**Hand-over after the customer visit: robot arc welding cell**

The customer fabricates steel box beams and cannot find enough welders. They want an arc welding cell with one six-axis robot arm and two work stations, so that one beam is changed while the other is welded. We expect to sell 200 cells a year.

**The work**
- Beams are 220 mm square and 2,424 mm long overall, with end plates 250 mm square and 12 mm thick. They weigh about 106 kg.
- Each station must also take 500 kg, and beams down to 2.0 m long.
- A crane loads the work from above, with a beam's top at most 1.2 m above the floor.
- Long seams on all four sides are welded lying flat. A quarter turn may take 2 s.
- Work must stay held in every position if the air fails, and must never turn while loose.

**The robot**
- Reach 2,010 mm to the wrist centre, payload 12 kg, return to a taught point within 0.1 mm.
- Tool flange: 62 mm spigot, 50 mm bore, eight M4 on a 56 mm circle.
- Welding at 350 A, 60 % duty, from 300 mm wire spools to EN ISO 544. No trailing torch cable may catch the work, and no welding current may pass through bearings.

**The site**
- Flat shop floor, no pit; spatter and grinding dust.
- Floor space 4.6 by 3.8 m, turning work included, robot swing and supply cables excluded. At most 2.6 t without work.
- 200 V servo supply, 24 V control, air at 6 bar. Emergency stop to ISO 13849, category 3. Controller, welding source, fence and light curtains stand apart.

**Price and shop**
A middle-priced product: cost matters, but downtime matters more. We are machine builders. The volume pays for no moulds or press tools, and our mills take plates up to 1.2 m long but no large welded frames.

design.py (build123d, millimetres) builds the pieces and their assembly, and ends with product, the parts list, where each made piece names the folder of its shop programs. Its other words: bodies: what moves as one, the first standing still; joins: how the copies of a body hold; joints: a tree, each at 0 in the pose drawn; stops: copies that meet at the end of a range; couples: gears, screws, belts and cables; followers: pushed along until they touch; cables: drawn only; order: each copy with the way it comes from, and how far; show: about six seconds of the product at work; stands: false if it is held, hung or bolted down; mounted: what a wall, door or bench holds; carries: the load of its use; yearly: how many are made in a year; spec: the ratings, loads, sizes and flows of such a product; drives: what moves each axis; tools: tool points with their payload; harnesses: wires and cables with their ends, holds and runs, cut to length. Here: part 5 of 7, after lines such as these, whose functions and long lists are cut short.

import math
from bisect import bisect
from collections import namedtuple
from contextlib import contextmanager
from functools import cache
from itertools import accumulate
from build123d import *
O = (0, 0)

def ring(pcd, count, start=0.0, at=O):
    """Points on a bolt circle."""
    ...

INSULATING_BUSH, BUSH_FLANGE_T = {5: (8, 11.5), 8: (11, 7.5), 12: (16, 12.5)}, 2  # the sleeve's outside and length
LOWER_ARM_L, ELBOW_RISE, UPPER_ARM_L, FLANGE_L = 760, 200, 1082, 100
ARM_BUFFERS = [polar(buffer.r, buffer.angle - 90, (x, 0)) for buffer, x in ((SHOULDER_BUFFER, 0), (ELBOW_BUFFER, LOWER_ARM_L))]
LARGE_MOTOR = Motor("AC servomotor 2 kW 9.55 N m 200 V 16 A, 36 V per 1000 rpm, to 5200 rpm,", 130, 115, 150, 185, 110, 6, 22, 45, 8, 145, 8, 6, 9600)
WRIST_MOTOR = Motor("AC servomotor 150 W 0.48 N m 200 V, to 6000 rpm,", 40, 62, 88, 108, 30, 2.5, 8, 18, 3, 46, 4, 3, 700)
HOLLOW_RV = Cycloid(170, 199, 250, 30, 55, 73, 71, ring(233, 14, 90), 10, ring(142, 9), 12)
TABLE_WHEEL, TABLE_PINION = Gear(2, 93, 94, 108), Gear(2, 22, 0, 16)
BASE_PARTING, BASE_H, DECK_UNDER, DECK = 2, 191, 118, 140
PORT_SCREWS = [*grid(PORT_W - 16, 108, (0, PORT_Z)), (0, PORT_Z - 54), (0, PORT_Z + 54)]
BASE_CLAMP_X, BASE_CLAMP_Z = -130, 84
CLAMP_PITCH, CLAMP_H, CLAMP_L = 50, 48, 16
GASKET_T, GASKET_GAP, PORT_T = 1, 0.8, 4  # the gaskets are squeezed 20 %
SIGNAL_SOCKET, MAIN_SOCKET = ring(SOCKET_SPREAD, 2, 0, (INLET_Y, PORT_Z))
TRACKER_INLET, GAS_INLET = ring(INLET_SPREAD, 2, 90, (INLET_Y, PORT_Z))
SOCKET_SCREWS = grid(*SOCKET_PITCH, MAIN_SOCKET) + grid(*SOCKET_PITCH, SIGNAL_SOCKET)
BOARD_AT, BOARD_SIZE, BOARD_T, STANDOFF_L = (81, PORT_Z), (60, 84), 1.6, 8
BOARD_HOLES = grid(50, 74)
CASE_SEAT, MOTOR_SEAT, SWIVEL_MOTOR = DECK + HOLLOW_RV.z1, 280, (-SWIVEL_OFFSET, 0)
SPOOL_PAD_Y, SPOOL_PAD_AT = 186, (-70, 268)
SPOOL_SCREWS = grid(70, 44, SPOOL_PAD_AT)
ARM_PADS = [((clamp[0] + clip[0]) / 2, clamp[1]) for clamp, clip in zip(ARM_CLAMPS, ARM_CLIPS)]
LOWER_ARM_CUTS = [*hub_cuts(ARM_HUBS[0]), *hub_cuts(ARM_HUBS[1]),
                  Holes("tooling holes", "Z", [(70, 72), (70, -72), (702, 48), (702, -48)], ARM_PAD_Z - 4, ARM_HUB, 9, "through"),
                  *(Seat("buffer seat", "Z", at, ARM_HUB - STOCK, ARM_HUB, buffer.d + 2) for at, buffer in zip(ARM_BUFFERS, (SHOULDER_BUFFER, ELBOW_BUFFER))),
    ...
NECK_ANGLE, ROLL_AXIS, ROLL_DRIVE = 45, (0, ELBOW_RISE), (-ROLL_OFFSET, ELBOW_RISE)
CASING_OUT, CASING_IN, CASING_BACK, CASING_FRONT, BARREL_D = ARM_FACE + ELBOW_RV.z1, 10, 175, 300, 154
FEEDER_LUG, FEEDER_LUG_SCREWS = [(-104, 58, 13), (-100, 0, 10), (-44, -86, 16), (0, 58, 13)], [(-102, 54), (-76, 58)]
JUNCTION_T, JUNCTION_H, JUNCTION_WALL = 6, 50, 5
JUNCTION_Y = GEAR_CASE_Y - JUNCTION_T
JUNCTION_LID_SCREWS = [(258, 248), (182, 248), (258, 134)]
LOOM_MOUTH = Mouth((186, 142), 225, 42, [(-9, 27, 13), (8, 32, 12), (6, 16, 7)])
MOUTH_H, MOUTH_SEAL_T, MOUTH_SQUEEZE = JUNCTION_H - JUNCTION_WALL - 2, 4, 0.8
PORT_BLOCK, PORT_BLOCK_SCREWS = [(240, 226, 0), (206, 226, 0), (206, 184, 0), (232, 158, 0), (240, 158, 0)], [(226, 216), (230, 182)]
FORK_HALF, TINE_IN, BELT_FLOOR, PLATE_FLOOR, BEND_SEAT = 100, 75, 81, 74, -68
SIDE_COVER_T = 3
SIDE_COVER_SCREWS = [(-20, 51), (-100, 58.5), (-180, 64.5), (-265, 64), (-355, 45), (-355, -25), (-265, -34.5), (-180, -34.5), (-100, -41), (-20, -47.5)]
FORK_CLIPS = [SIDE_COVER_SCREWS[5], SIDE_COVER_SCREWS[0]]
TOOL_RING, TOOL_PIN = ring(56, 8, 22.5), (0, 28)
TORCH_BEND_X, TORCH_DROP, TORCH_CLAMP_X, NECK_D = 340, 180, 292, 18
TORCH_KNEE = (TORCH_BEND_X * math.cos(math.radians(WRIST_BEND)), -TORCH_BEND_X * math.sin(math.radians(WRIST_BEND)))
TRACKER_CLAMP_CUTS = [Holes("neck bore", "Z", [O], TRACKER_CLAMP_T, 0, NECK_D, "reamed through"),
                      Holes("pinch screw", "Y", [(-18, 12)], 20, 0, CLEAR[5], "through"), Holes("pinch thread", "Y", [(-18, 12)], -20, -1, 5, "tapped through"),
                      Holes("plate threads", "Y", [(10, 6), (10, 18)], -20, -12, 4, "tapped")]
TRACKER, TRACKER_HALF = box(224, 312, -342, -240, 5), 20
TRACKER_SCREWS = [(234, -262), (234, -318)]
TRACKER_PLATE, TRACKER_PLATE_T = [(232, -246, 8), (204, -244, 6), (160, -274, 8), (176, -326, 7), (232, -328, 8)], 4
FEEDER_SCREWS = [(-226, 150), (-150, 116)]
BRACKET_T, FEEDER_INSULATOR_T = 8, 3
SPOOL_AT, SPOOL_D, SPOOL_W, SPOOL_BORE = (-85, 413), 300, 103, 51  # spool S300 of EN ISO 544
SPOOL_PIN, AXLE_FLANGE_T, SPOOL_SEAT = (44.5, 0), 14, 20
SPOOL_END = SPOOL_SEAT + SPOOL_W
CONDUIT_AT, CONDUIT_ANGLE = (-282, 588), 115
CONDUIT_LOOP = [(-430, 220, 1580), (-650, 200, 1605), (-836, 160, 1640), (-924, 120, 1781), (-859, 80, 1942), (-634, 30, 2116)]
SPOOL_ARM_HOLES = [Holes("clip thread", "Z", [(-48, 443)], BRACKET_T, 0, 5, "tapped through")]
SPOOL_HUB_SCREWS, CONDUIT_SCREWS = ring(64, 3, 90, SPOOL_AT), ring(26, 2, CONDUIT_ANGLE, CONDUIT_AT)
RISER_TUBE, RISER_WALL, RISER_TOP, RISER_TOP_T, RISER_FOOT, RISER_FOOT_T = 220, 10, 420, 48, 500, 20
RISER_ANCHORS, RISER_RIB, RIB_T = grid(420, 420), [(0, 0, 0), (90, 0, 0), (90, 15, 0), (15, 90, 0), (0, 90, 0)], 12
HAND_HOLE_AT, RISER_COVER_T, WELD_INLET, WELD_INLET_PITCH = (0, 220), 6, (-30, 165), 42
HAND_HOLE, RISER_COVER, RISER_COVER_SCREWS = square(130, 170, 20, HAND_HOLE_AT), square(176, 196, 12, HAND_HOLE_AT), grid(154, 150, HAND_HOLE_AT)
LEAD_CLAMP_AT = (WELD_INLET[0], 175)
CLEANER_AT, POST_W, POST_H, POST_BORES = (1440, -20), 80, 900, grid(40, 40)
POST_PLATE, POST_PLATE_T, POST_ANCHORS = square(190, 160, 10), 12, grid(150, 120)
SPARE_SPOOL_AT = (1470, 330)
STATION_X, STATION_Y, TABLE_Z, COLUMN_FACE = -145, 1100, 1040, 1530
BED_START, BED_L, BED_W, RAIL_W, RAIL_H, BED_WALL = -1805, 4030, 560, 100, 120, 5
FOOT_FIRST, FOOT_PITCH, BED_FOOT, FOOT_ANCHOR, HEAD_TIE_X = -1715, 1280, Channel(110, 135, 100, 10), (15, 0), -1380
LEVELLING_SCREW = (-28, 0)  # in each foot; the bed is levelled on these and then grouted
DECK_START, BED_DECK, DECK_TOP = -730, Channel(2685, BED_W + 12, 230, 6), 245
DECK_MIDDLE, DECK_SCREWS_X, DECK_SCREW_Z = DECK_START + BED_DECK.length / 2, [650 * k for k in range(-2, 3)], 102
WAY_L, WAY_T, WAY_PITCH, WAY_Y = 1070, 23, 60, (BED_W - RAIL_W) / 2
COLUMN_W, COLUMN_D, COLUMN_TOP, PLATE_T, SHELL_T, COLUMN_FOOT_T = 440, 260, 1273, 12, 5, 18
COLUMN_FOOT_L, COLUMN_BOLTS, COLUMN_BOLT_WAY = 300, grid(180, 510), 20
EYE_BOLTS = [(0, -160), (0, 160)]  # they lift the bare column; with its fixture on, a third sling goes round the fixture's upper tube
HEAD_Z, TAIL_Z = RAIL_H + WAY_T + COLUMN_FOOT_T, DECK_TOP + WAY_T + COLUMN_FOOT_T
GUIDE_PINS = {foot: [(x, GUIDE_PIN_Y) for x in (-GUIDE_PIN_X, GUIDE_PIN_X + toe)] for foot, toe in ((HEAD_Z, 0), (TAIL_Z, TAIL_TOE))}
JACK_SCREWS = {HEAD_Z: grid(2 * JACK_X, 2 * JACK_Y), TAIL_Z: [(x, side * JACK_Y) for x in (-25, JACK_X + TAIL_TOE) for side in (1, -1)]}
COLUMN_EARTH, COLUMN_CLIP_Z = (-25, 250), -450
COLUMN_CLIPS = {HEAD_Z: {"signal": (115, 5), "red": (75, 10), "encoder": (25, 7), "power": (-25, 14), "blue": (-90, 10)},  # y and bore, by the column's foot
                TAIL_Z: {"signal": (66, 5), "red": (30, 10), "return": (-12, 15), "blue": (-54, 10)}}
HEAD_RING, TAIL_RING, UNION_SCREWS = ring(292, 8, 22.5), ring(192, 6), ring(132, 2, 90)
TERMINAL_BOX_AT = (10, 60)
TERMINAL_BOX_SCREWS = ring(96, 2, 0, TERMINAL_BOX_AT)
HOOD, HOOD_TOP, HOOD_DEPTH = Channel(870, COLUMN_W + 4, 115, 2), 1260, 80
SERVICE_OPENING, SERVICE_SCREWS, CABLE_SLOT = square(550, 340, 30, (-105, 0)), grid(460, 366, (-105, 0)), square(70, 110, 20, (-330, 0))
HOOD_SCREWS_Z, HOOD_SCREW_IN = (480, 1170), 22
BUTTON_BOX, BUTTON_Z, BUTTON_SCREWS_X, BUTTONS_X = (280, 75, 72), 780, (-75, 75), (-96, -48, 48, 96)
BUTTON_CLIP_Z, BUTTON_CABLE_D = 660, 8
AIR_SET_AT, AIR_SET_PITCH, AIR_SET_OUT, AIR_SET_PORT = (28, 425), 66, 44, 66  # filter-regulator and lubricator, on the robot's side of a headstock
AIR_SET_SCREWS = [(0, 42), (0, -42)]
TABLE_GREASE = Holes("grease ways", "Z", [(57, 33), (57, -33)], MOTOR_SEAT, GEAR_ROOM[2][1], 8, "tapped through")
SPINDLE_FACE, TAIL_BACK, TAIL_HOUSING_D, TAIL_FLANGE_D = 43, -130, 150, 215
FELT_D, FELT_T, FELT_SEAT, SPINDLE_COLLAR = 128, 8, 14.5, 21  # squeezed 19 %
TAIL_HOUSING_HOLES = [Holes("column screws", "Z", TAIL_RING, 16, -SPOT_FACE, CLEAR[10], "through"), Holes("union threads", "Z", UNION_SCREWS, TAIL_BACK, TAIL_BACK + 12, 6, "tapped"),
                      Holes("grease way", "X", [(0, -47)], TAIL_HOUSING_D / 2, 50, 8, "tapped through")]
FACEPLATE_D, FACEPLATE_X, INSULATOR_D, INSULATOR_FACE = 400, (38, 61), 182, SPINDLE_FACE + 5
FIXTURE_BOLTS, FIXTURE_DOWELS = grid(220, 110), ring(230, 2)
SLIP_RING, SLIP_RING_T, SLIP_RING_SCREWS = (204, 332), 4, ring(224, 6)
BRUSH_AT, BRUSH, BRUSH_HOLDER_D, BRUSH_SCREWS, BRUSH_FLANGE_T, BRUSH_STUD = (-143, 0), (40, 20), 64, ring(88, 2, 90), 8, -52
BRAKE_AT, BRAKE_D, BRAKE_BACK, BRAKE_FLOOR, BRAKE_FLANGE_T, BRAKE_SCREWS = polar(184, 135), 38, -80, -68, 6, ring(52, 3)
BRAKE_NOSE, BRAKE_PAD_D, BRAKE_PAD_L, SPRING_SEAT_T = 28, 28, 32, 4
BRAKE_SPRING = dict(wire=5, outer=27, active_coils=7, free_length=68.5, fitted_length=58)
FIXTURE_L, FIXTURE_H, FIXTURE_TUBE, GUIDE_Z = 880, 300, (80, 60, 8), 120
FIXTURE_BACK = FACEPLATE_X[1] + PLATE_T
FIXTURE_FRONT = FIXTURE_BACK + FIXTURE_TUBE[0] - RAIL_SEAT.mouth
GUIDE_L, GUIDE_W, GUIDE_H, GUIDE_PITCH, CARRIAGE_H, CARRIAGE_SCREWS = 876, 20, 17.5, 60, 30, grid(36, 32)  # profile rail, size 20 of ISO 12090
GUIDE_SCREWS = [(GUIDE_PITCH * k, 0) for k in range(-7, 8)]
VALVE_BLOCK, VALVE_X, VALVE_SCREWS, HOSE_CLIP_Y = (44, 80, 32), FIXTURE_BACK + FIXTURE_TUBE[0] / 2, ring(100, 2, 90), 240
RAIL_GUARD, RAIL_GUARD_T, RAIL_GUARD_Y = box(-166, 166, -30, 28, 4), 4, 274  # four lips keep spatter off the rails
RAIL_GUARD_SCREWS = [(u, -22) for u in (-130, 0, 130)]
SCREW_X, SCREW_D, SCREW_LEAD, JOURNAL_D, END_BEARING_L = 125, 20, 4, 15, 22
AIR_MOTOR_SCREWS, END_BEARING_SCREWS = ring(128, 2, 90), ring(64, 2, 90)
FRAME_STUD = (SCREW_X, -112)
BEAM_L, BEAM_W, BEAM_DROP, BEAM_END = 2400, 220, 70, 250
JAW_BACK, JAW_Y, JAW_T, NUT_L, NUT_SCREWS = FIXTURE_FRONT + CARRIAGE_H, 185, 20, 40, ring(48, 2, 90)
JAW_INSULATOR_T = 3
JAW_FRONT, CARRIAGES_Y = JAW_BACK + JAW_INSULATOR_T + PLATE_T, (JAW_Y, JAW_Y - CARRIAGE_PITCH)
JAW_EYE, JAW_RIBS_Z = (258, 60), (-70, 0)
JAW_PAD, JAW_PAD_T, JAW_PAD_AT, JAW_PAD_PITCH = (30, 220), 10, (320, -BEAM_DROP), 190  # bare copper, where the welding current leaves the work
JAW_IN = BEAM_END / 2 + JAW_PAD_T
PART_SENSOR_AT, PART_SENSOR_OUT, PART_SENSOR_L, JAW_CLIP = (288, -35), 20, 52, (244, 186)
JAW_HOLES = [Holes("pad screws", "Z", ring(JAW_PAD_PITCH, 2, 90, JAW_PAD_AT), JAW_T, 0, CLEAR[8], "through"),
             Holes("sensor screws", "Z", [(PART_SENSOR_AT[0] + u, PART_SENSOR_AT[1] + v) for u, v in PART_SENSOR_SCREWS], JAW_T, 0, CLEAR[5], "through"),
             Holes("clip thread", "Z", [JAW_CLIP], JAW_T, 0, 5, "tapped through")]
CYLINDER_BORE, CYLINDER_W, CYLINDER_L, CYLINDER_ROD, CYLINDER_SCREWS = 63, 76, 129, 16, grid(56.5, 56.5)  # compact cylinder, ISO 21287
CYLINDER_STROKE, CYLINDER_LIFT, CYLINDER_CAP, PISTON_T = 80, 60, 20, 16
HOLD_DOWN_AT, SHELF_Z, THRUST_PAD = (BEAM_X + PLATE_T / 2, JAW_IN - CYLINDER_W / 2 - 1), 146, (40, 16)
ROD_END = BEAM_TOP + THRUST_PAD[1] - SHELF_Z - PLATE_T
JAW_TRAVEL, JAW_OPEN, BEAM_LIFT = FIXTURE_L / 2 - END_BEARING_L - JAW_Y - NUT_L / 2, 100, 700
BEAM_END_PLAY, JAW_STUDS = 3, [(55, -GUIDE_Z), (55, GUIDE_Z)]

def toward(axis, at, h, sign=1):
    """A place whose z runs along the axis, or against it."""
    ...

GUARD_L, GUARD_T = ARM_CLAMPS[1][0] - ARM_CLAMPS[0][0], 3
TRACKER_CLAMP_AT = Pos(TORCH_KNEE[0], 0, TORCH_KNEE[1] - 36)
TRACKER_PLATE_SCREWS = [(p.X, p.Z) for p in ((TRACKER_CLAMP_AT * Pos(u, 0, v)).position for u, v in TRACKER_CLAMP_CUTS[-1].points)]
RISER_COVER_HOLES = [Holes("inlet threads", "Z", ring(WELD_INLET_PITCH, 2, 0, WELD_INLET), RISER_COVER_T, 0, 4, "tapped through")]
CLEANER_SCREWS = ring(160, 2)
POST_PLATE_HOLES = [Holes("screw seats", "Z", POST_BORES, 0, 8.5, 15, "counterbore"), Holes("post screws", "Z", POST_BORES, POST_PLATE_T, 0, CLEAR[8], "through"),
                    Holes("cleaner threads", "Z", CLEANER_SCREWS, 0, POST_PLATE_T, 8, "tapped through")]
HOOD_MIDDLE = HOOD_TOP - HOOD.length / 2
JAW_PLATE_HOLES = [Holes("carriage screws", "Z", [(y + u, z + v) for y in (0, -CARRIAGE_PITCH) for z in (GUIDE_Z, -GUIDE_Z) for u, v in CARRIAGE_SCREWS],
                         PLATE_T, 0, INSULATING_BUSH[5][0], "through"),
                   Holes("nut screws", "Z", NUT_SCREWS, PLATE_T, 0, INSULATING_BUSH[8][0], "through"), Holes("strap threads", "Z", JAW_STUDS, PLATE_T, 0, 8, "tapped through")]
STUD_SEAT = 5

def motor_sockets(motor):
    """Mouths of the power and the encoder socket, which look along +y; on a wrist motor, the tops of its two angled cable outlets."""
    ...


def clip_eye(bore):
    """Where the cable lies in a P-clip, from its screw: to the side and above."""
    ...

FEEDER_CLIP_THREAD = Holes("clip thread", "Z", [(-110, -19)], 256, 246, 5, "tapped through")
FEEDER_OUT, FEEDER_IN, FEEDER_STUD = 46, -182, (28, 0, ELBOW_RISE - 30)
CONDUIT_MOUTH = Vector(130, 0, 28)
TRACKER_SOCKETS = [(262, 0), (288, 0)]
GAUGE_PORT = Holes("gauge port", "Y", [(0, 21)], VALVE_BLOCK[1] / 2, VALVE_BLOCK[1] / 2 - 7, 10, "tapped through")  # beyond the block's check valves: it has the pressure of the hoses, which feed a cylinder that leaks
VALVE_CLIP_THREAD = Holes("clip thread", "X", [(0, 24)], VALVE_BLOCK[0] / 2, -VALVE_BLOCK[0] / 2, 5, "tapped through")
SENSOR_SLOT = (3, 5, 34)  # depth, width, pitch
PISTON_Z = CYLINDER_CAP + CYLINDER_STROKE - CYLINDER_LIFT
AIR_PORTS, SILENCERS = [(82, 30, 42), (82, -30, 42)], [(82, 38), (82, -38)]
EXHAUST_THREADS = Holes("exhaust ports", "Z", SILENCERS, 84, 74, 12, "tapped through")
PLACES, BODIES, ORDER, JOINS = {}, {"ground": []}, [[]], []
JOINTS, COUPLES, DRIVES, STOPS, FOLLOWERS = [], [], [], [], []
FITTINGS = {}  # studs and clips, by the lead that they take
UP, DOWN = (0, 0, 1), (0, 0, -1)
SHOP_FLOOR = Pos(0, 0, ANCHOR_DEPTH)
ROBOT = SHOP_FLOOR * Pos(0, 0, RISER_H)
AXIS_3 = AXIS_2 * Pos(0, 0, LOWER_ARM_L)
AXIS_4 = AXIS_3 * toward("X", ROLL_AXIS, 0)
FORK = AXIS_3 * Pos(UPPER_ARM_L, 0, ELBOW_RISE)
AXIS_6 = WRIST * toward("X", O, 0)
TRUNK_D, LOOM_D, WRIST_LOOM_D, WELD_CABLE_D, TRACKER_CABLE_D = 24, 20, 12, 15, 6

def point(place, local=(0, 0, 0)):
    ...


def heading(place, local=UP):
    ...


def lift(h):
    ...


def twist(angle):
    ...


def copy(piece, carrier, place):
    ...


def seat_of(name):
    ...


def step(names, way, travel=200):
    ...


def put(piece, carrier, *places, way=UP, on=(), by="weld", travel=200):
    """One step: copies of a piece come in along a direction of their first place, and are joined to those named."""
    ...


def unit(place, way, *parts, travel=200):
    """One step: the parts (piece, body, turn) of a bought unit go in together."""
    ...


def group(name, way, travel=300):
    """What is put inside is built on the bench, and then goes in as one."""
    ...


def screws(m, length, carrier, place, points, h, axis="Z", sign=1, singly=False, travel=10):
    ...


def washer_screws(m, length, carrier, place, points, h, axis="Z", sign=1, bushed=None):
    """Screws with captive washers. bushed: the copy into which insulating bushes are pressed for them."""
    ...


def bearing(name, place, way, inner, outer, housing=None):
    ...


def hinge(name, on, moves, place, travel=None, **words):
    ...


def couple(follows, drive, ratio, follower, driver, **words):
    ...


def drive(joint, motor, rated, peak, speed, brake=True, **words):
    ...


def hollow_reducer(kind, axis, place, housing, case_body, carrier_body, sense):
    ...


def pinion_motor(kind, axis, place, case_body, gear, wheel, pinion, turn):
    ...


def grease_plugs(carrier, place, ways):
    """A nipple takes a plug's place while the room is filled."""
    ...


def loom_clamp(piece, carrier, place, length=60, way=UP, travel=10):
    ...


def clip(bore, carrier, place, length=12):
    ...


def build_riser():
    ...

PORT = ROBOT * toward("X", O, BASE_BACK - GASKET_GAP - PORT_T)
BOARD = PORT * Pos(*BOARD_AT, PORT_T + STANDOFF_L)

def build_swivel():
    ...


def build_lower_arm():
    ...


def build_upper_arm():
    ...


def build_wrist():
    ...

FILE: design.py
def close_covers():
    sunk = (GASKET_T - GASKET_GAP) / 2
    for side in (-1, 1):
        for piece, h, t in (("Side gasket", FORK_HALF - sunk, GASKET_T), ("Side cover", FORK_HALF + GASKET_GAP, SIDE_COVER_T)):
            put(piece, "upper arm", FORK * toward("Y", O, side * h + (side > 0) * t, -1), way=(0, 0, -side))
        face, clips = FORK_HALF + GASKET_GAP + SIDE_COVER_T, FORK_CLIPS * (side > 0)
        screws(4, 12, "upper arm", FORK, [p for p in SIDE_COVER_SCREWS if p not in clips], side * face, "Y", side)
    put(f"Clip {TRACKER_CABLE_D}", "upper arm", *[FORK * toward("Y", p, face) for p in clips])
    screws(4, 12, "upper arm", FORK, clips, face + 2, "Y")
    put("Junction cover", "casing", AXIS_3, way=(0, -1, 0))
    screws(5, 55, "casing", AXIS_3, JUNCTION_LID_SCREWS, JUNCTION_Y - JUNCTION_H, "Y", -1)
    # The body harness and the welding lead are laid by now: their fixed clamps are closed through the base's window and the riser's hand hole
    FITTINGS["trunk base"] = loom_clamp("Trunk clamp", "ground", ROBOT * toward("Z", (BASE_CLAMP_X, 0), BASE_CLAMP_Z, -1), way=(-1, 0, 0), travel=150)
    FITTINGS["weld riser"] = loom_clamp("Lead clamp", "ground", SHOP_FLOOR * toward("X", LEAD_CLAMP_AT, RISER_TUBE / 2 - RISER_WALL, -1) * twist(90), 55, travel=200)
    cover = SHOP_FLOOR * toward("X", O, -RISER_TUBE / 2 - RISER_COVER_T)
    with group("riser cover", (-1, 0, 0)):
        put("Riser cover", "ground", cover)
        put("Welding inlet", "ground", cover * toward("Z", WELD_INLET, 0, -1))
        screws(4, 10, "ground", cover, RISER_COVER_HOLES[0].points, -4, sign=-1)
    screws(6, 16, "ground", cover, RISER_COVER_SCREWS, 0, sign=-1)
    put("Connector gasket", "ground", PORT * lift(PORT_T - sunk), way=DOWN)
    with group("connector plate", (-1, 0, 0)):
        put("Connector plate", "ground", PORT)
        put("Main socket", "ground", PORT * toward("Z", MAIN_SOCKET, 0, -1))
        put("Signal socket", "ground", PORT * toward("Z", SIGNAL_SOCKET, 0, -1) * twist(180))
        screws(4, 8, "ground", PORT, SOCKET_SCREWS, -4, sign=-1)
        put("Gas inlet", "ground", PORT * toward("Z", GAS_INLET, 0, -1))
        put("Tracker inlet", "ground", PORT * toward("Z", TRACKER_INLET, 0, -1))
        put("Nut M10", "ground", PORT * Pos(*GAS_INLET, PORT_T))
        put("Nut M12", "ground", PORT * Pos(*TRACKER_INLET, PORT_T))
        put("Board pillar", "ground", *[BOARD * Pos(*p, -STANDOFF_L) for p in BOARD_HOLES])
        put("Encoder board", "ground", BOARD)
        screws(3, 6, "ground", BOARD, BOARD_HOLES, BOARD_T)
    screws(5, 12, "ground", PORT, PORT_SCREWS, 0, sign=-1)


CONDUIT_HOLDER = ROBOT * toward("Y", CONDUIT_AT, SPOOL_PAD_Y + BRACKET_T) * twist(-CONDUIT_ANGLE)


def build_welding_gear():
    bracket = put("Feeder bracket", "casing", AXIS_3 * toward("Y", O, CASING_IN + BRACKET_T, -1), way=DOWN)
    screws(8, 20, "casing", AXIS_3, FEEDER_LUG_SCREWS, CASING_IN + BRACKET_T, "Y")
    JOINS.append([*unit(AXIS_3, UP, ("Wire feeder", "casing", 0), ("Stud boot", "casing", 0)), "press"])  # the boot's neck is stretched over the stud
    put("Feeder insulator", "casing", AXIS_3 * toward("Y", O, CASING_IN, -1), way=(-0.6, -0.8, 0))
    washer_screws(8, 30, "casing", AXIS_3, FEEDER_SCREWS, CASING_IN + BRACKET_T, "Y", bushed=bracket)
    clip(TRACKER_CABLE_D, "casing", AXIS_3 * Pos(*FEEDER_CLIP_THREAD.points[0], FEEDER_CLIP_THREAD.mouth) * twist(180), 8)
    hub = ROBOT * toward("Y", SPOOL_AT, SPOOL_PAD_Y + BRACKET_T)
    with group("spool arm", (0, 1, 0)):
        put("Spool arm", "turret", ROBOT * toward("Y", O, SPOOL_PAD_Y + BRACKET_T, -1))
        brake = unit(hub, UP, ("Spool hub", "spool", 0), ("Spool axle", "turret", 0))
        screws(8, 20, "turret", ROBOT, SPOOL_HUB_SCREWS, SPOOL_PAD_Y, "Y", -1)
        clip(TRACKER_CABLE_D, "turret", ROBOT * toward("Y", SPOOL_ARM_HOLES[0].points[0], SPOOL_PAD_Y, -1) * twist(-45), 8)
        put("Conduit holder", "turret", CONDUIT_HOLDER)
        screws(6, 16, "turret", ROBOT, CONDUIT_SCREWS, SPOOL_PAD_Y, "Y", -1)
    screws(8, 20, "turret", ROBOT, SPOOL_SCREWS, SPOOL_PAD_Y + BRACKET_T, "Y")
    unit(hub * lift(SPOOL_SEAT), UP, ("Spool", "spool", 0), ("Wire coil", "spool", 0))
    put("Spool nut", "spool", hub * lift(SPOOL_END))
    hinge("spool", "turret", "spool", hub * lift(SPOOL_SEAT + SPOOL_W / 2), holds_by=brake)
    put("Collision mount", "flange", AXIS_6)
    screws(4, 16, "flange", AXIS_6, TOOL_RING[::2], FLANGE_L + 9)
    torch = [copy("Torch nut", "flange", AXIS_6), copy("Torch body", "flange", AXIS_6), copy("Torch neck", "flange", FORK)]
    step(torch, heading(AXIS_6))
    clamp = copy("Tracker clamp", "flange", FORK * TRACKER_CLAMP_AT)
    step([clamp], list(DOWN))
    JOINS.append([clamp, torch[2], "clamp"])
    screws(5, 35, "flange", FORK * TRACKER_CLAMP_AT, TRACKER_CLAMP_CUTS[1].points, 20, "Y")
    put("Torch nozzle", "flange", FORK * Pos(TORCH_KNEE[0], 0, TORCH_KNEE[1] - TORCH_DROP), way=DOWN)
    put("Tracker plate", "flange", FORK * toward("Y", O, -TRACKER_HALF, -1))
    screws(4, 10, "flange", FORK, TRACKER_PLATE_SCREWS, -TRACKER_HALF - TRACKER_PLATE_T, "Y", -1)
    unit(FORK, (0, 1, 0), ("Seam tracker", "flange", 0), ("Spatter shield", "flange", 0))
    screws(4, 10, "flange", FORK, TRACKER_SCREWS, -TRACKER_HALF - TRACKER_PLATE_T, "Y", -1)


def build_cleaner():
    stand = SHOP_FLOOR * Pos(*CLEANER_AT)
    top = stand * lift(POST_H + 2 * POST_PLATE_T)
    with group("cleaner stand", UP):
        put("Cleaner post", "ground", stand * lift(POST_PLATE_T))
        for end in (stand, top * Rot(180, 0, 0)):
            put("Post plate", "ground", end, way=DOWN)
            screws(8, 20, "ground", end, POST_BORES, POST_PLATE_HOLES[0].end, sign=-1)
    put("Post anchor", "ground", *[stand * Pos(*p, POST_PLATE_T) for p in POST_ANCHORS])
    put("Torch cleaner", "ground", top)
    screws(8, 20, "ground", top, CLEANER_SCREWS, 8, travel=400)
    unit(SHOP_FLOOR * Pos(*SPARE_SPOOL_AT, SPOOL_D / 2) * toward("Y", O, 0), (0, -1, 0), ("Spare spool", "ground", 0), ("Spare coil", "ground", 0))


def jack_screws(m, length, tips, t):
    """Screws that stand on their tips through a plate, each with a lock nut on that plate."""
    put(f"Nut M{m}", "ground", *[place * lift(t) for place in tips], travel=60)
    put(f"Screw M{m}x{length}", "ground", *[place * lift(length) for place in tips], travel=length + 10)


def build_bed(station):
    far = BED_FOOT.length / 2
    rails = put("Bed rail", "ground", *[station * Pos(BED_START, side * WAY_Y, RAIL_H / 2) for side in (-1, 1)])
    feet_x = [FOOT_FIRST + k * FOOT_PITCH for k in range(4)]
    put("Bed tie", "ground", *[station * Pos(x, 0, RAIL_H / 2) * twist(90) for x in (*feet_x, HEAD_TIE_X)], on=rails)
    deck = put("Bed deck", "ground", station * toward("Z", (DECK_MIDDLE, 0), DECK_TOP, -1), way=DOWN, on=rails)
    for x, way in ((DECK_START, DOWN), (DECK_START + BED_DECK.length - BED_DECK.t, UP)):
        put("Deck end", "ground", station * toward("X", O, x), way=way, on=[deck])
    for side, rail in zip((-1, 1), rails):
        screws(8, 16, "ground", station, [(DECK_MIDDLE + x, DECK_SCREW_Z) for x in DECK_SCREWS_X], side * BED_DECK.width / 2, "Y", side)
        put("Bed way", "ground", station * Pos(BED_START + WAY_L / 2, side * WAY_Y, RAIL_H) * twist(90 - 90 * side), on=[rail])
        put("Bed way", "ground", station * Pos(-BED_START - WAY_L / 2, side * WAY_Y, DECK_TOP) * twist(90 - 90 * side), on=[deck])
        for x, sign in ((BED_START, -1), (BED_START + BED_L, 1)):
            put("Rail cap", "ground", station * toward("X", (side * WAY_Y, RAIL_H / 2), x, sign), on=[rail])
        feet = []
        for x in feet_x:
            on_deck = DECK_START < x < DECK_START + BED_DECK.length
            feet.append(station * Pos(x, side * ((BED_DECK.width if on_deck else BED_W) / 2 + far)) * twist(side * 90))
            put("Bed foot", "ground", feet[-1], way=(1, 0, 0), on=[deck if on_deck else rail])
        jack_screws(16, 40, [foot * Pos(*LEVELLING_SCREW) for foot in feet], BED_FOOT.t)
        put("Bed anchor", "ground", *[foot * Pos(*FOOT_ANCHOR, BED_FOOT.t) for foot in feet])


def build_column(kind, label, end, foot_z, outward):
    """end: on the table's axis at the column's face, x toward the beam."""
    middle = end * Pos(-COLUMN_D / 2, 0, -TABLE_Z)
    sole = middle * lift(foot_z - COLUMN_FOOT_T)
    upright = Location(Plane((0, 0, 0), x_dir=UP, z_dir=(1, 0, 0)))
    with group(f"{label} column", UP):
        foot = put("Column foot" if kind == "Headstock" else "Tailstock foot", "ground", sole)
        shell = put(f"{kind} shell", "ground", middle * Pos(-COLUMN_D / 2, 0, (COLUMN_TOP + foot_z) / 2) * upright, way=(1, 0, 0), on=[foot])
        face = put(f"{kind} face", "ground", end * Pos(-PLATE_T, 0) * upright, on=[foot, shell])
        put("Column top", "ground", middle * lift(COLUMN_TOP), on=[shell, face])
        put("Guide pin", "ground", *[sole * Pos(*p) for p in GUIDE_PINS[foot_z]], way=DOWN)
        for x, y in GUIDE_PINS[foot_z]:
            put("Nut M16", "ground", sole * Pos(x, y, COLUMN_FOOT_T))
            if x < COLUMN_D / 2:  # it goes in, and is locked, through the opening in the column's back
                ORDER[-1][-1] = {"put": ORDER[-1][-1]["put"], "path": [heading(sole, move) for move in ((0, 0, 600), (0, -y, 0), (-500, 0, 0))]}
    jack_screws(12, 30, [sole * Pos(*p) for p in JACK_SCREWS[foot_z]], COLUMN_FOOT_T)
    washer_screws(16, 40, "ground", middle, COLUMN_BOLTS, foot_z)
    if kind == "Headstock":
        FITTINGS[f"{label} earth"] = put("Earth stud", "ground", middle * Pos(*COLUMN_EARTH, foot_z))
        air_set = middle * Pos(AIR_SET_AT[0], -outward * COLUMN_W / 2, AIR_SET_AT[1]) * twist(90 - 90 * outward) * toward("Y", O, 0, -1)
        put("Air set", "ground", air_set)
        screws(5, 8, "ground", air_set, AIR_SET_SCREWS, 3, travel=100)
    for lead, (y, bore) in COLUMN_CLIPS[foot_z].items():
        FITTINGS[f"{label} {lead}"] = clip(bore, "ground", end * toward("X", (y, COLUMN_CLIP_Z), -COLUMN_D, -1) * twist(90), 8)
    top = middle * lift(COLUMN_TOP + PLATE_T)
    put("Eyebolt", "ground", *[top * Pos(*p) for p in EYE_BOLTS])
    if label != "near tail":
        put("Terminal box", "ground", top * Pos(*TERMINAL_BOX_AT))
        screws(5, 12, "ground", top, TERMINAL_BOX_SCREWS, 3)
    panel = middle * twist(90 + 90 * outward) * toward("Y", (0, BUTTON_Z), -COLUMN_W / 2, -1)
    parts = [copy("Button box", "ground", panel)]
    parts += [copy(f"{button} button", "ground", panel * toward("Y", (u, BUTTON_BOX[1] / 2), BUTTON_BOX[2] / 2)) for button, u in zip(("Green", "Red", "Green", "Stop"), BUTTONS_X)]
    step(parts, heading(panel))
    screws(5, 8, "ground", panel, [(u, -50) for u in BUTTON_SCREWS_X], 3)
    FITTINGS[f"{label} buttons"] = clip(BUTTON_CABLE_D, "ground", panel * Pos(0, BUTTON_CLIP_Z - BUTTON_Z) * twist(90), 8)


def rotary_union(table, place):
    with group(f"{table} union", heading(place), 60):  # it gets its hoses and plug on the bench, and comes out with them after two screws
        unit(place, UP, ("Union body", "ground", 0), ("Union rotor", table, 0))
    screws(6, 16, "ground", place, UNION_SCREWS, 6)


def faceplate(table, spindle, gearbox=None):
    """At the head the insulating disc carries the guide tube; at the tail the faceplate carries the slip ring."""
    if gearbox:
        with group(f"{table} guide tube", heading(spindle)):
            put("Guide tube", table, gearbox, on=[put("Insulating disc", table, spindle)], by="press")
        name = put("Faceplate", table, spindle)
    else:
        put("Insulating disc", table, spindle)
        with group(f"{table} faceplate", heading(spindle)):
            name = put("Faceplate", table, spindle)
            put("Slip ring", table, spindle * lift(FACEPLATE_X[0] - SLIP_RING_T), way=DOWN)
            screws(4, 12, table, spindle, SLIP_RING_SCREWS, FACEPLATE_X[0] - SLIP_RING_T, sign=-1)
    washer_screws(12, 40, table, spindle, HOLLOW_RV.out_ring, FACEPLATE_X[1], bushed=name)
    return name


def build_headstock(table, end):
    gearbox = end * Location(Plane((SPINDLE_FACE + DECK, 0, 0), x_dir=UP, z_dir=(-1, 0, 0)))
    with group(f"{table} gearbox", heading(gearbox)):
        housing = put("Gear housing", "ground", gearbox)
        grease_plugs("ground", gearbox, TABLE_GREASE)
        gear = hollow_reducer("Table", table, gearbox, housing, "ground", table, -1)
    screws(8, 30, "ground", gearbox, HEAD_RING, CASE_SEAT - PLATE_T, sign=-1, singly=True)
    faceplate(table, end * Location(Plane((0, 0, 0), x_dir=UP, z_dir=(1, 0, 0))), gearbox)
    rotary_union(table, gearbox * lift(MOTOR_SEAT))
    motor = pinion_motor("Table", table, gearbox, "ground", gear, TABLE_WHEEL, TABLE_PINION, 90)
    hinge(table, "ground", table, gearbox * lift(DECK + 40), (-360, 360))
    drive(table, motor, 1150, 2900, 78)  # 155:1 at 80 %, 2020 rpm


def build_tailstock(table, end):
    spindle = end * Location(Plane((0, 0, 0), x_dir=UP, z_dir=(1, 0, 0)))
    with group(f"{table} spindle", heading(spindle)):
        housing = put("Tail housing", "ground", spindle)
        grease_plugs("ground", spindle, TAIL_HOUSING_HOLES[2])
        races = [bearing("32015", spindle * lift(h), way, table, "ground", housing) for h, way in ((-9, UP), (-110, DOWN))]
        put("Felt ring", "ground", spindle * lift((FELT_SEAT + SPINDLE_COLLAR - FELT_T) / 2))
        put("Tail spindle", table, spindle, on=races, by="press")
        put("Lock nut", table, spindle * lift(-126), way=DOWN)
        rotary_union(table, spindle * toward("Z", O, TAIL_BACK, -1))
    screws(10, 30, "ground", spindle, TAIL_RING, 16, travel=100)
    brush, brake = spindle * Pos(*BRUSH_AT), spindle * Pos(*BRAKE_AT)
    unit(brush, UP, ("Brush holder", "ground", 0), ("Earth brush", "ground", 0))
    screws(6, 20, "ground", brush, BRUSH_SCREWS, BRUSH_FLANGE_T, travel=100)
    spring = FACEPLATE_X[0] - BRAKE_PAD_L - BRAKE_SPRING["fitted_length"]
    put("Brake housing", "ground", brake)
    screws(6, 16, "ground", brake, BRAKE_SCREWS, BRAKE_FLANGE_T, travel=100)
    put("Spring seat", "ground", brake * lift(spring - SPRING_SEAT_T))
    put("Brake spring", "ground", brake * lift(spring))
    pad = put("Brake pad", "ground", brake * lift(FACEPLATE_X[0] - BRAKE_PAD_L))
    hinge(table, "ground", table, spindle * lift(-47), holds_by=[pad, faceplate(table, spindle)])
    put("Nut M12", "ground", brake * toward("Z", O, BRAKE_BACK, -1))
    screws(12, 40, "ground", brake, [O], spring - SPRING_SEAT_T - 40, sign=-1, travel=200)  # it loads the spring once the faceplate is on
    for piece in ("Service cover", "Slot grommet"):
        put(piece, "ground", spindle * lift(-COLUMN_D - HOOD.t), way=DOWN)
    screws(5, 8, "ground", spindle, SERVICE_SCREWS, -COLUMN_D - HOOD.t, sign=-1)


def build_fixture(table, label, end, near):
    """near: the sign of the fixture's own y on the side of its air motor."""
    face = end * toward("X", O, 0)
    put("Dowel 10x24", table, *[face * Pos(*p, FACEPLATE_X[1] - PLATE_T) for p in FIXTURE_DOWELS], on=[name for name in BODIES[table] if name.startswith("Faceplate")], by="press")
    with group(f"{label} fixture", heading(face)):
        back = put("Fixture back", table, face * lift(FACEPLATE_X[1]))
        tubes = put("Fixture tube", table, *[face * twist(turn) * Pos(0, GUIDE_Z, FIXTURE_FRONT) for turn in (0, 180)], on=[back])
        for side in (1, -1):
            put("Fixture end", table, end * toward("Y", O, side * (FIXTURE_L + PLATE_T) / 2 + PLATE_T / 2, -1), way=(0, 0, -side), on=tubes)
        put("Beam rest", table, *[end * toward("Y", O, side * HOLD_DOWN_AT[1] + PLATE_T / 2, -1) for side in (1, -1)], way=(0, -1, 0), on=[back, tubes[1]])
        for lead, bore, side in (("valve hoses", 16, -near), ("sensors", 5, near)):
            FITTINGS[f"{label} {lead}"] = clip(bore, table, end * toward("X", (side * HOSE_CLIP_Y, GUIDE_Z), FIXTURE_BACK, -1) * twist(90 * side), 10)
        for guard in (seat_of(tube) * toward("Y", (y, 0), FIXTURE_TUBE[1] / 2 + RAIL_GUARD_T, -1) for tube in tubes for y in (RAIL_GUARD_Y, -RAIL_GUARD_Y)):
            put("Rail guard", table, guard, way=DOWN)
            screws(5, 10, table, guard, RAIL_GUARD_SCREWS, 0, sign=-1)
    screws(12, 30, table, face, FIXTURE_BOLTS, FIXTURE_BACK, travel=320)
    valve = end * Pos(VALVE_X, 0, FIXTURE_H / 2)
    block = put("Valve block", table, valve * twist(90 - 90 * near))
    screws(5, 12, table, valve, VALVE_SCREWS, 4)
    put("Pressure switch", table, seat_of(block) * toward("Y", GAUGE_PORT.points[0], GAUGE_PORT.mouth), travel=30)
    FITTINGS[f"{label} valve clip"] = clip(5, table, valve * toward("X", VALVE_CLIP_THREAD.points[0], VALVE_CLIP_THREAD.mouth) * twist(-90 * near), 10)
    jaws = {near: f"{label} jaw", -near: f"{label} back jaw"}
    for z in (GUIDE_Z, -GUIDE_Z):
        rail = face * Pos(0, z, FIXTURE_FRONT)
        carriages = [copy("Carriage", jaw, rail * Pos(side * y, 0)) for side, jaw in jaws.items() for y in CARRIAGES_Y]
        step([copy("Guide rail", table, rail), *carriages], heading(face))
        covered = [p for p in GUIDE_SCREWS if any(abs(abs(p[0]) - y) < GUIDE_PITCH / 2 for y in CARRIAGES_Y)]
        screws(5, 16, table, rail, [p for p in GUIDE_SCREWS if p not in covered], 9, travel=250)
        screws(5, 16, table, rail, covered, 9, travel=250)
        ORDER[-1][-1]["aside"] = {name: [GUIDE_PITCH * v for v in heading(rail, (near if name in BODIES[jaws[near]] else -near, 0, 0))] for name in carriages}
    spindle_body, screw_place = f"{label} screw", end * toward("Y", (SCREW_X, 0), 0, near)
    seats, housings = {side: end * toward("Y", (SCREW_X, 0), side * FIXTURE_L / 2, -side) for side in (1, -1)}, {}
    with group(f"{label} lead screw", heading(face)):
        screw = copy("Lead screw", spindle_body, screw_place)
        nuts = {side: copy("Lead nut", jaw, face * Pos(side * JAW_Y, 0, SCREW_X)) for side, jaw in jaws.items()}
        step([screw, *nuts.values()], heading(face))
        for side, seat in seats.items():
            insert, housings[side] = unit(seat, DOWN, ("Flange bearing insert", spindle_body, 0), ("Flange bearing housing", table, 0))
            JOINS.append([insert, screw, "press"])  # a push fit, locked by the insert's own set screws
    for seat in seats.values():
        screws(8, 20, table, seat, END_BEARING_SCREWS, 10, singly=True)
    mount = screw_place * lift(FIXTURE_L / 2 + PLATE_T)
    motor = unit(mount, UP, ("Air motor", table, 0), ("Air motor rotor", spindle_body, 0))
    put("Silencer", table, *[mount * Pos(*p, EXHAUST_THREADS.mouth) for p in SILENCERS])
    screws(8, 20, table, mount, AIR_MOTOR_SCREWS, 10, travel=160)
    hinge(spindle_body, table, spindle_body, screw_place)
    for side, jaw in jaws.items():
        seat = face * Pos(side * JAW_Y, 0, JAW_BACK + JAW_INSULATOR_T) * twist(90 - 90 * side)
        put("Jaw insulator", jaw, seat * lift(-JAW_INSULATOR_T))
        shelf, clamp = end * Pos(HOLD_DOWN_AT[0], side * HOLD_DOWN_AT[1], SHELF_Z), jaw.replace("jaw", "hold-down")
        with group(jaw, heading(face)):
            sole = put("Jaw plate", jaw, seat)
            cheek = put("Jaw", jaw, end * toward("Y", O, side * (JAW_IN + JAW_T / 2) + JAW_T / 2, -1), way=(1, 0, 0), on=[sole])
            put("Jaw rib", jaw, *[end * toward("Z", (JAW_FRONT, side * (JAW_IN + JAW_T)), z - side * RIB_T / 2, side) for z in JAW_RIBS_Z], way=(1, 0, 0), on=[sole, cheek])
            put("Cylinder shelf", jaw, shelf, way=(0, -side, 0), on=[cheek])
            for m, points in ((5, JAW_PLATE_HOLES[0].points), (8, NUT_SCREWS)):
                put(f"Insulating bush M{m}", jaw, *[seat * toward("Z", p, PLATE_T) for p in points], on=[sole], by="press", travel=20)
            cylinder, piston = unit(shelf * lift(PLATE_T), UP, ("Clamp cylinder", jaw, 0), ("Clamp rod", clamp, 0), travel=300)
            slot = toward("X", (-side * SENSOR_SLOT[2] / 2, PISTON_Z + PISTON_T / 2), SENSOR_SLOT[0] - CYLINDER_W / 2, -1)
            FITTINGS[f"{jaw} piston"] = put("Piston switch", jaw, seat_of(cylinder) * slot)
            screws(8, 25, jaw, shelf, CYLINDER_SCREWS, 0, sign=-1)
            put("Thrust pad", clamp, shelf * lift(PLATE_T + ROD_END), way=DOWN, travel=400)
            put("Jaw pad", jaw, end * toward("Y", JAW_PAD_AT, side * JAW_IN, -side))
            washer_screws(8, 30, jaw, end, JAW_HOLES[0].points, side * (JAW_IN + JAW_T), "Y", side)
            FITTINGS[f"{jaw} part"] = put("Part sensor", jaw, end * toward("Y", PART_SENSOR_AT, side * JAW_IN, -side))
            screws(5, 30, jaw, end, JAW_HOLES[1].points, side * (JAW_IN + JAW_T), "Y", side)
            FITTINGS[f"{jaw} clip"] = clip(4, jaw, end * toward("Y", JAW_CLIP, side * JAW_IN, -side) * twist(90 * side), 10)
        FITTINGS[f"{label} cylinder {side}"] = cylinder
        screws(5, 25, jaw, seat, JAW_PLATE_HOLES[0].points, PLATE_T + BUSH_FLANGE_T, travel=200)
        screws(8, 30, jaw, seat, NUT_SCREWS, PLATE_T + BUSH_FLANGE_T, travel=200)
        JOINTS.append({"name": jaw, "type": "slide", "on": table, "moves": jaw, "at": point(seat), "axis": heading(end, (0, side, 0)), "range": [0, JAW_TRAVEL]})
        STOPS.append({"joint": jaw, "at": JAW_TRAVEL, "between": [nuts[side], housings[side]]})
        JOINTS.append({"name": clamp, "type": "slide", "on": jaw, "moves": clamp, "at": point(shelf, (0, 0, PLATE_T + CYLINDER_CAP / 2)), "axis": list(UP), "range": [0, CYLINDER_LIFT]})
        STOPS.append({"joint": clamp, "at": CYLINDER_LIFT, "between": [piston, cylinder]})
        drive(clamp, (cylinder, piston), 1870, 1870, 150, brake=False)  # at 6 bar; the four of a station press with 1.5 times the rated load's weight
        if label.endswith("tail"):  # a strap leads the welding current past the carriages' balls
            FITTINGS[f"{label} jaw strap {side}"] = put("Earth stud", jaw, face * Pos(side * (JAW_Y + JAW_STUDS[0][0]), JAW_STUDS[0][1], JAW_FRONT))
            FITTINGS[f"{label} frame strap {side}"] = put("Earth stud", table, end * toward("Y", FRAME_STUD, side * (FIXTURE_L / 2 + PLATE_T), side))
    couple(spindle_body, jaws[near], 360 / SCREW_LEAD, screw, nuts[near], unit=True)
    couple(jaws[-near], spindle_body, SCREW_LEAD / 360, nuts[-near], screw, unit=True)
    drive(jaws[near], motor, 2900, 4400, 20, brake=False)  # two nuts on a 4 degree thread, which locks itself; it clamps at stall


def station_ends(y):
    station = SHOP_FLOOR * Pos(STATION_X, y)
    return station * Pos(-COLUMN_FACE, 0, TABLE_Z), station * Pos(COLUMN_FACE, 0, TABLE_Z) * twist(180)


def clamps(station, parts, by):
    """The setting of a station's jaws or hold-downs."""
    return {f"{station} {fixture} {side}{parts}": by for fixture in ("head", "tail") for side in (("",) if parts == "jaw" else ("", "back "))}


def build_station(name, outward):
    station, table = SHOP_FLOOR * Pos(STATION_X, outward * STATION_Y), f"{name} table"
    head, tail = station_ends(outward * STATION_Y)
    build_bed(station)
    build_column("Headstock", f"{name} head", head, HEAD_Z, outward)
    build_column("Tailstock", f"{name} tail", tail, TAIL_Z, -outward)
    build_headstock(table, head)
    build_tailstock(f"{name} tail", tail)
    build_fixture(table, f"{name} head", head, -1)
    build_fixture(f"{name} tail", f"{name} tail", tail, 1)
    back = head * Pos(-COLUMN_D - HOOD_DEPTH, 0, -TABLE_Z)
    with group(f"{name} hood", (-1, 0, 0)):
        hood = put("Motor hood", "ground", back * Location(Plane((0, 0, HOOD_MIDDLE), x_dir=UP, z_dir=(1, 0, 0))))
        put("Hood lid", "ground", back * lift(HOOD_TOP - HOOD.t), on=[hood])
    for side in (1, -1):
        screws(5, 8, "ground", back, [(HOOD_DEPTH + HOOD_SCREW_IN, z) for z in HOOD_SCREWS_Z], side * HOOD.width / 2, "Y", side)
    # The beam is laid on the four rests, centred by the jaws and held down; then it turns the tail fixture along with the table
    beam, seat = f"{name} beam", station * lift(TABLE_Z - BEAM_DROP)
    put("Box beam", beam, seat, travel=BEAM_LIFT)
    jaws = [joint for joint in JOINTS if joint["name"].startswith(name) and joint["name"].endswith("jaw")]
    ORDER[-1][-1]["aside"] = {piece: [JAW_OPEN * v for v in jaw["axis"]] for jaw in jaws for piece in BODIES[jaw["name"]] + BODIES[jaw["name"].replace("jaw", "hold-down")]}
    JOINTS.append({"name": beam, "type": "slide", "on": table, "moves": beam, "at": point(seat), "axis": list(UP), "range": [0, BEAM_LIFT], "loose": True,
                   "after": clamps(name, "hold-down", CYLINDER_LIFT) | clamps(name, "jaw", JAW_OPEN)})


build_riser()
build_swivel()
build_lower_arm()
build_upper_arm()
build_wrist()
build_welding_gear()
close_covers()
build_station("far", 1)
build_station("near", -1)
build_cleaner()


# ======== Wiring

HARNESSES = []
ENCODER_CABLE = {"kind": "6x0.14 screened robot cable, twisted pairs", "d": 4.5}
WRIST_POWER_CABLE = {"kind": "6x0.25 screened robot cable, 600 V", "d": 5.2}
MOTOR_WIRE = {"S": ("AWG12", 16), "L": ("AWG12", 16), "U": ("AWG18", 7), "R": ("AWG24", 1.6), "B": ("AWG24", 1.6), "T": ("AWG24", 1.6)}  # size, amps
HEAVY_CONTACTS = {"amps": 8.5}  # Micro-Fit terminals for AWG18, in the plugs that carry the elbow motor's phases
FEEDER_NETS = [("FEED_P", "AWG20 flex red", 3.5), ("FEED_N", "AWG20 flex black", 3.5), ("GAS_24V", "AWG24 flex orange", 0.3), ("GAS_0V", "AWG24 flex brown", 0.3),
               ("TACHO_P", "AWG24 flex violet", 0.1), ("TACHO_N", "AWG24 flex grey", 0.1), ("SHOCK_1", "AWG24 flex yellow", 0.1), ("SHOCK_2", "AWG24 flex blue", 0.1)]

WELD_WIRE, STRAP_WIRE, WELD_AMPS = "95 mm2 silicone flex black", "50 mm2 silicone flex black", 271  # 350 A at 60 % duty
GAS_HOSE = {"kind": "black PU hose 6x4", "d": 6}
WIRE_CONDUIT = {"kind": "black PA hose 10x6, wire conduit", "d": 10}  # stiff enough to carry its own loop
TRACKER_CABLE = {"kind": "green ready-made robot cable, supply and Ethernet", "d": TRACKER_CABLE_D, "amps": 0.5}
CLAMP_NETS = [f"{sensor}_{pole}" for sensor in ("PRESSURE", "JAW_1", "PISTON_1", "JAW_2", "PISTON_2") for pole in ("24V", "IN")]
BUTTON_NETS = ["STOP_A_OUT", "STOP_A_IN", "STOP_B_OUT", "STOP_B_IN", "24V", "CLAMP", "RELEASE", "START"]
CORE_COLOURS = "white", "brown", "green", "yellow", "grey", "pink", "blue", "red", "black", "violet"  # DIN 47100
X, Y, BACK, RIGHT = (1, 0, 0), (0, 1, 0), (-1, 0, 0), (0, -1, 0)


def led(place, *points):
    return [point(place, p) for p in points]


def end(on, by, at, out, row=None, **words):
    """A plug or terminal, given in the coordinates of the copy that it sits on."""
    place = seat_of(on)
    return {"on": on, "by": by, "at": point(place, at), "out": heading(place, out), **({"row": heading(place, row)} if row else {}), **words}


def onward(place, at, out):
    """Where a cable goes on to the controller, the welder or the air main."""
    return {"by": "open", "at": point(place, at), "out": heading(place, out)}


def breakout(place, at, along):
    return {"at": point(place, at), "along": heading(place, along)}


def clamped(name):
    eye = clip_eye(int(name.split()[1].split("-")[0])) if name.startswith("Clip") else (0, CLAMP_H / 2)
    return {"by": name, **breakout(seat_of(name), (0, *eye), X)}


def tied(name, at, along):
    return {"tie": name, **breakout(seat_of(name), at, along)}


def sealed(name, hole):
    """Where a bundle passes a rubber plate."""
    return point(seat_of(name), (*hole[:2], MOUTH_SEAL_T / 2))


def board_end(ref):
    return {"board": "Encoder board-1", "ref": ref, "keyed": "marked sleeves and stepped lengths"}


def motor_ends(axis, size, number, motor, power="M23 6", encoder="M12 8"):
    ends = {}
    for use, part, at, by in zip(("power", "encoder"), ("brake", "encoder"), motor_sockets(motor), (power, encoder)):
        on = f"{size} motor {part}-{number}"
        pins = {str(k): point(seat_of(on), Plane(at, X, Y).from_local_coords(p)) for k, p in enumerate(ring(3.2, 6), 1)}
        mouth = (Vector(at) - (0, 3.5, 4), DOWN) if motor == WRIST_MOTOR else (at, Y)
        ends[f"{axis} {use}"] = end(on, by, *mouth, **({"pins": pins} if by == "lead" else {"keyed": f"sleeve marked {axis}"}))
    return ends


def power_wires(axis, start, first, finish, last=1):
    """Three phases, earth and the brake pair, on six pins in a row at each end."""
    size, amps = MOTOR_WIRE[axis]
    nets = [("U", size, "red", amps), ("V", size, "white", amps), ("W", size, "blue", amps), ("PE", size, "green-yellow", 0), ("BRAKE_P", "AWG24", "orange", 0.5), ("BRAKE_N", "AWG24", "black", 0.5)]
    return [[f"{axis}_{net}", f"{start}.{first + k}", f"{finish}.{last + k}", f"{gauge} PTFE flex 600 V {colour}", load] for k, (net, gauge, colour, load) in enumerate(nets)]


def encoder_cores(axis, first, last):
    """Supply, battery and data pairs; the two returns share the second pin, and the screen's drain has the fourth."""
    nets = ("+5V", "red"), ("GND", "black"), ("VBAT", "orange"), ("SCREEN", "grey"), (f"{axis}_DATA_P", "blue"), (f"{axis}_DATA_N", "white")
    return [[net, str(first + k), str(last + k), colour, 0.1] for k, (net, colour) in enumerate(nets)]


def encoder_cable(axis, start, first, finish, last=1):
    return {**ENCODER_CABLE, "from": start, "to": finish, "cores": encoder_cores(axis, first, last)}


def feeder_wires(start, finish):
    return [[net, f"{start}.{k}", f"{finish}.{k}", wire, amps] for k, (net, wire, amps) in enumerate(FEEDER_NETS, 1)]


def harness(name, after, ends, runs, holds=None, wires=(), cables=()):
    HARNESSES.append({"name": name, **({"after": after} if after else {}), "ends": ends, "holds": holds or {}, "runs": runs, "wires": list(wires), "cables": list(cables)})


def line(name, after, start, way, finish, holds=None, **cable):
    """A harness of one cable or hose."""
    harness(name, after, {"a": start, "b": finish}, [["a", *way, "b"]], holds, cables=[{**cable, "from": "a", "to": "b"}])


def on_stud(fitting, out):
    """A ring lug on an earth stud; out is given in the cell's directions."""
    return end(FITTINGS[fitting], "ring M8", (0, 0, STUD_SEAT), X, UP) | {"out": list(out)}


def earth_lead(fitting, way, finish):
    harness(fitting, None, {"a": on_stud(fitting, Y), "b": finish}, [["a", *way, "b"]], wires=[["PE", "a.1", "b.1", "6 mm2 flex green-yellow"]])


def wire_body():
    """From the base's sockets up the guide tube, out of the turret and along the lower arm to the multi-port connector and the welding gear."""
    slant = Vector(*PORT_BLOCK[2]) / 2 + Vector(*PORT_BLOCK[3]) / 2
    ends = {name: end(on, by, (*at, -10), DOWN, Y) for name, on, by, at in
            (("big power", "Main socket-1", "Mega-Fit 2x4", (-8, -10)), ("small power", "Main socket-1", "Micro-Fit 2x12", (9, -6)), ("feeder", "Signal socket-1", "Micro-Fit 2x6", (8, -6)))}
    ends |= {f"{axis} board": board_end(f"J{k}") for k, axis in enumerate(MOTOR_WIRE, 2)}
    ends |= {"gas in": end("Gas inlet-1", "fitting", (0, 0, -14), DOWN), "tracker in": end("Tracker inlet-1", "mould", (0, 0, -14), DOWN)}
    runs = [{"via": [name, 200 if "power" in name else 208 if "board" in name else 190, "base"], **({"cover": "braid"} if "power" in name or name == "feeder" else {})} for name in ends]
    ends |= {name: end("Multi-port connector-1", by, (slant.X, slant.Y, h), (-1, -1, 0), (1, -1, 0), keyed="polarising ribs", fitted_in_place=True) for name, by, h in
             (("port power", "Micro-Fit 2x12", 24), ("port encoder", "Micro-Fit 2x12", 35), ("port feeder", "Micro-Fit 2x4", 13))}
    for name in ("small power", "port power"):
        ends[name] |= HEAVY_CONTACTS
    ends |= motor_ends("S", "Large", 1, LARGE_MOTOR) | motor_ends("L", "Large", 2, LARGE_MOTOR)
    ends |= {"gas out": end("Wire feeder-1", "fitting", (-48, -40, 172), X),
             "tracker": end("Seam tracker-1", "M12 8", (*TRACKER_SOCKETS[0], -230), UP, keyed="X-coded"),
             "conduit in": end("Conduit holder-1", "fitting", CONDUIT_MOUTH, X), "conduit out": end("Wire feeder-1", "fitting", (FEEDER_IN, *ROLL_AXIS), BACK)}
    holds = {"base": clamped(FITTINGS["trunk base"]), "turret": clamped(FITTINGS["trunk turret"]), "motors": breakout(ROBOT, (70, 112, 366), (-1, 0.1, 0.4)),
             "guide": tied("Conduit holder-1", CONDUIT_MOUTH - (15, 0, 14.5), X),
             "join": breakout(CONDUIT_HOLDER, CONDUIT_MOUTH + (60, 0, 0), X), "part": breakout(AXIS_4, (0, 0, FEEDER_IN - 30), UP),
             "post": tied("Cable post-1", (11, 0, 40), UP)}
    for piece, names in (("Loom clamp", ("rim", "arm low", "arm high", "casing")), (f"Clip {TRACKER_CABLE_D}", ("inlet", "spool arm", "fork", "tine"))):
        holds |= {name: clamped(f"{piece}-{k}") for k, name in enumerate(names, 1)}
    # The trunk's cores hang loose in a loop in the riser and rise along axis 1, so that they twist 110 degrees a metre at most
    runs += [["base", 1710, *led(ROBOT, (-66, 8, 30), (-62, 25, -100), (-70, 45, -490), (0, 35, -565), (70, 25, -490), (35, 18, -200), (0, 10, 60), (0, 10, 200), (-4, 10, 272), (22, 18, 324)), "turret"],
             ["turret", 170, *led(ROBOT, (118, 44, 338), (118, 92, 350)), "motors"],
             {"via": ["motors", 230, *led(ROBOT, (-20, 135, 390), (-85, 170, 408)), "S power"], "cover": "braid"},
             ["motors", 240, *led(ROBOT, (-10, 125, 410), (-80, 145, 442)), "S encoder"],
             {"via": ["motors", 225, *led(ROBOT, (0, 105, 405), (-35, 105, 465)), "L power"], "cover": "braid"},
             ["motors", 210, *led(ROBOT, (15, 135, 410), (-2, 147, 468)), "L encoder"],
             {"via": ["turret", 260, *led(ROBOT, (122, 0, 334), (124, -56, 334), (88, -118, 334)), "rim"], "cover": "tape"},
             {"via": ["rim", 530, *led(ROBOT, (90, -262, 360), (130, -290, 450), (160, -262, 560), (164, -230, 670)), "arm low", GUARD_L + 2, "arm high",
                      440, *led(AXIS_3, (0, -232, -160), (5, -250, -70), (60, -230, 20)), "casing"], "cover": "grey spiral"},
             *(["casing", 116, sealed("Loom seal-1", hole), name] for name, hole in zip(("port power", "port encoder", "port feeder"), LOOM_MOUTH.holes)),
             ["casing", 340, *led(AXIS_3, (152, -212, 135), (115, -212, 165), (40, -130, 172), (0, -55, 172)), "gas out"],
             ["motors", 170, "spool arm", 385, *led(ROBOT, (-200, 178, 580)), "guide", 78, "join"], ["conduit in", 60, "join"], ["part", 30, "conduit out"],
             {"via": ["join", 1930, *led(SHOP_FLOOR, *CONDUIT_LOOP), "part"], "cover": "ties"},
             ["part", 146, *led(AXIS_3, (-184, -18, 228)), "inlet", 240, *led(AXIS_3, (40, -76, 254)), "post",
              795, *led(AXIS_3, (165, -80, 290), (250, 20, 300), (340, 105, 220), (450, 95, 130), (600, 105, 125)), "fork", 350, "tine",
              650, *led(FORK, (120, 110, 50), (250, 60, -40)), "tracker"]]
    wires = feeder_wires("feeder", "port feeder")
    for k, axis in enumerate("SL"):  # their brake pairs share the feeder's plug
        wires += power_wires(axis, "big power", 1 + 4 * k, f"{axis} power")[:4] + power_wires(axis, "feeder", 5 + 2 * k, f"{axis} power")[4:]
    cables = [*(encoder_cable(axis, f"{axis} board", 1, f"{axis} encoder") for axis in "SL"), {**GAS_HOSE, "from": "gas in", "to": "gas out"},
              {**TRACKER_CABLE, "from": "tracker in", "to": "tracker"}, {**WIRE_CONDUIT, "from": "conduit in", "to": "conduit out"}]
    for axis, first in zip("URBT", range(1, 24, 6)):
        wires += power_wires(axis, "small power", first, "port power", first)
        cables.append(encoder_cable(axis, f"{axis} board", 1, "port encoder", first))
    harness("Body", f"Clip {TRACKER_CABLE_D}-4", ends, runs, holds, wires, cables)

    # The welding lead stays out of the trunk. After a service loop at its terminal it rises alone along axis 1, twisting 195 degrees a metre at most, and has its own clips from there on
    ends = {"inlet": end("Welding inlet-1", "screw", (0, 0, -16), DOWN, amps=400, mm2=95), "feeder": end("Wire feeder-1", "ring M10", FEEDER_STUD, RIGHT, DOWN)}
    run = ["inlet", 330, *led(SHOP_FLOOR, (-52, -36, 138), (-30, -44, 78), (22, -44, 54), (70, -34, 96)), "weld riser",
           935, *led(ROBOT, (66, -32, -440), (20, -34, -230), (0, -14, 60), (0, -12, 240), (2, -28, 295)), "weld turret",
           245, *led(ROBOT, (-12, -135, 322), (-70, -126, 328), (-112, -155, 324)), "weld rim",
           760, *led(ROBOT, (60, -300, 310), (190, -330, 390), (225, -280, 540), (206, -222, 690)), "weld low", 202, "weld high",
           630, *led(AXIS_3, (30, -235, -150), (30, -255, -20), (28, -215, 110), (28, -100, 168)), "feeder"]
    harness("Arm welding lead", f"Clip {TRACKER_CABLE_D}-4", ends, [run], {name: clamped(FITTINGS[name]) for name in FITTINGS if name.startswith("weld")},
            [["WELD_P", "inlet.1", "feeder.1", WELD_WIRE, WELD_AMPS]])

    nets = ["+5V", "GND", *(f"{axis}_DATA_{pole}" for axis in MOTOR_WIRE for pole in "PN")]
    harness("Signal link", "Encoder board-1", {"a": end("Signal socket-1", "Micro-Fit 2x7", (-10, 18, -10), DOWN, RIGHT), "b": board_end("J1")},
            [{"via": ["a", 100, *led(PORT, (50, 94, 54)), "b"], "cover": "twisted"}],
            wires=[[net, f"a.{k}", f"b.{k}", f"AWG24 flex {('red', 'black', 'blue', 'white')[2 * (k > 2) + 1 - k % 2]}", 0.6 if k < 3 else 0.02] for k, net in enumerate(nets, 1)])
    harness("Battery", "Connector gasket-1", {"a": end("Battery pack-1", "lead", (-20, 22, 9), Y, X), "b": board_end("J8")}, [{"via": ["a", 155, "b"], "cover": "twisted"}],
            wires=[["BAT1", "a.1", "b.1", "AWG24 flex red", 0.01], ["GND", "a.2", "b.2", "AWG24 flex black", 0.01]])
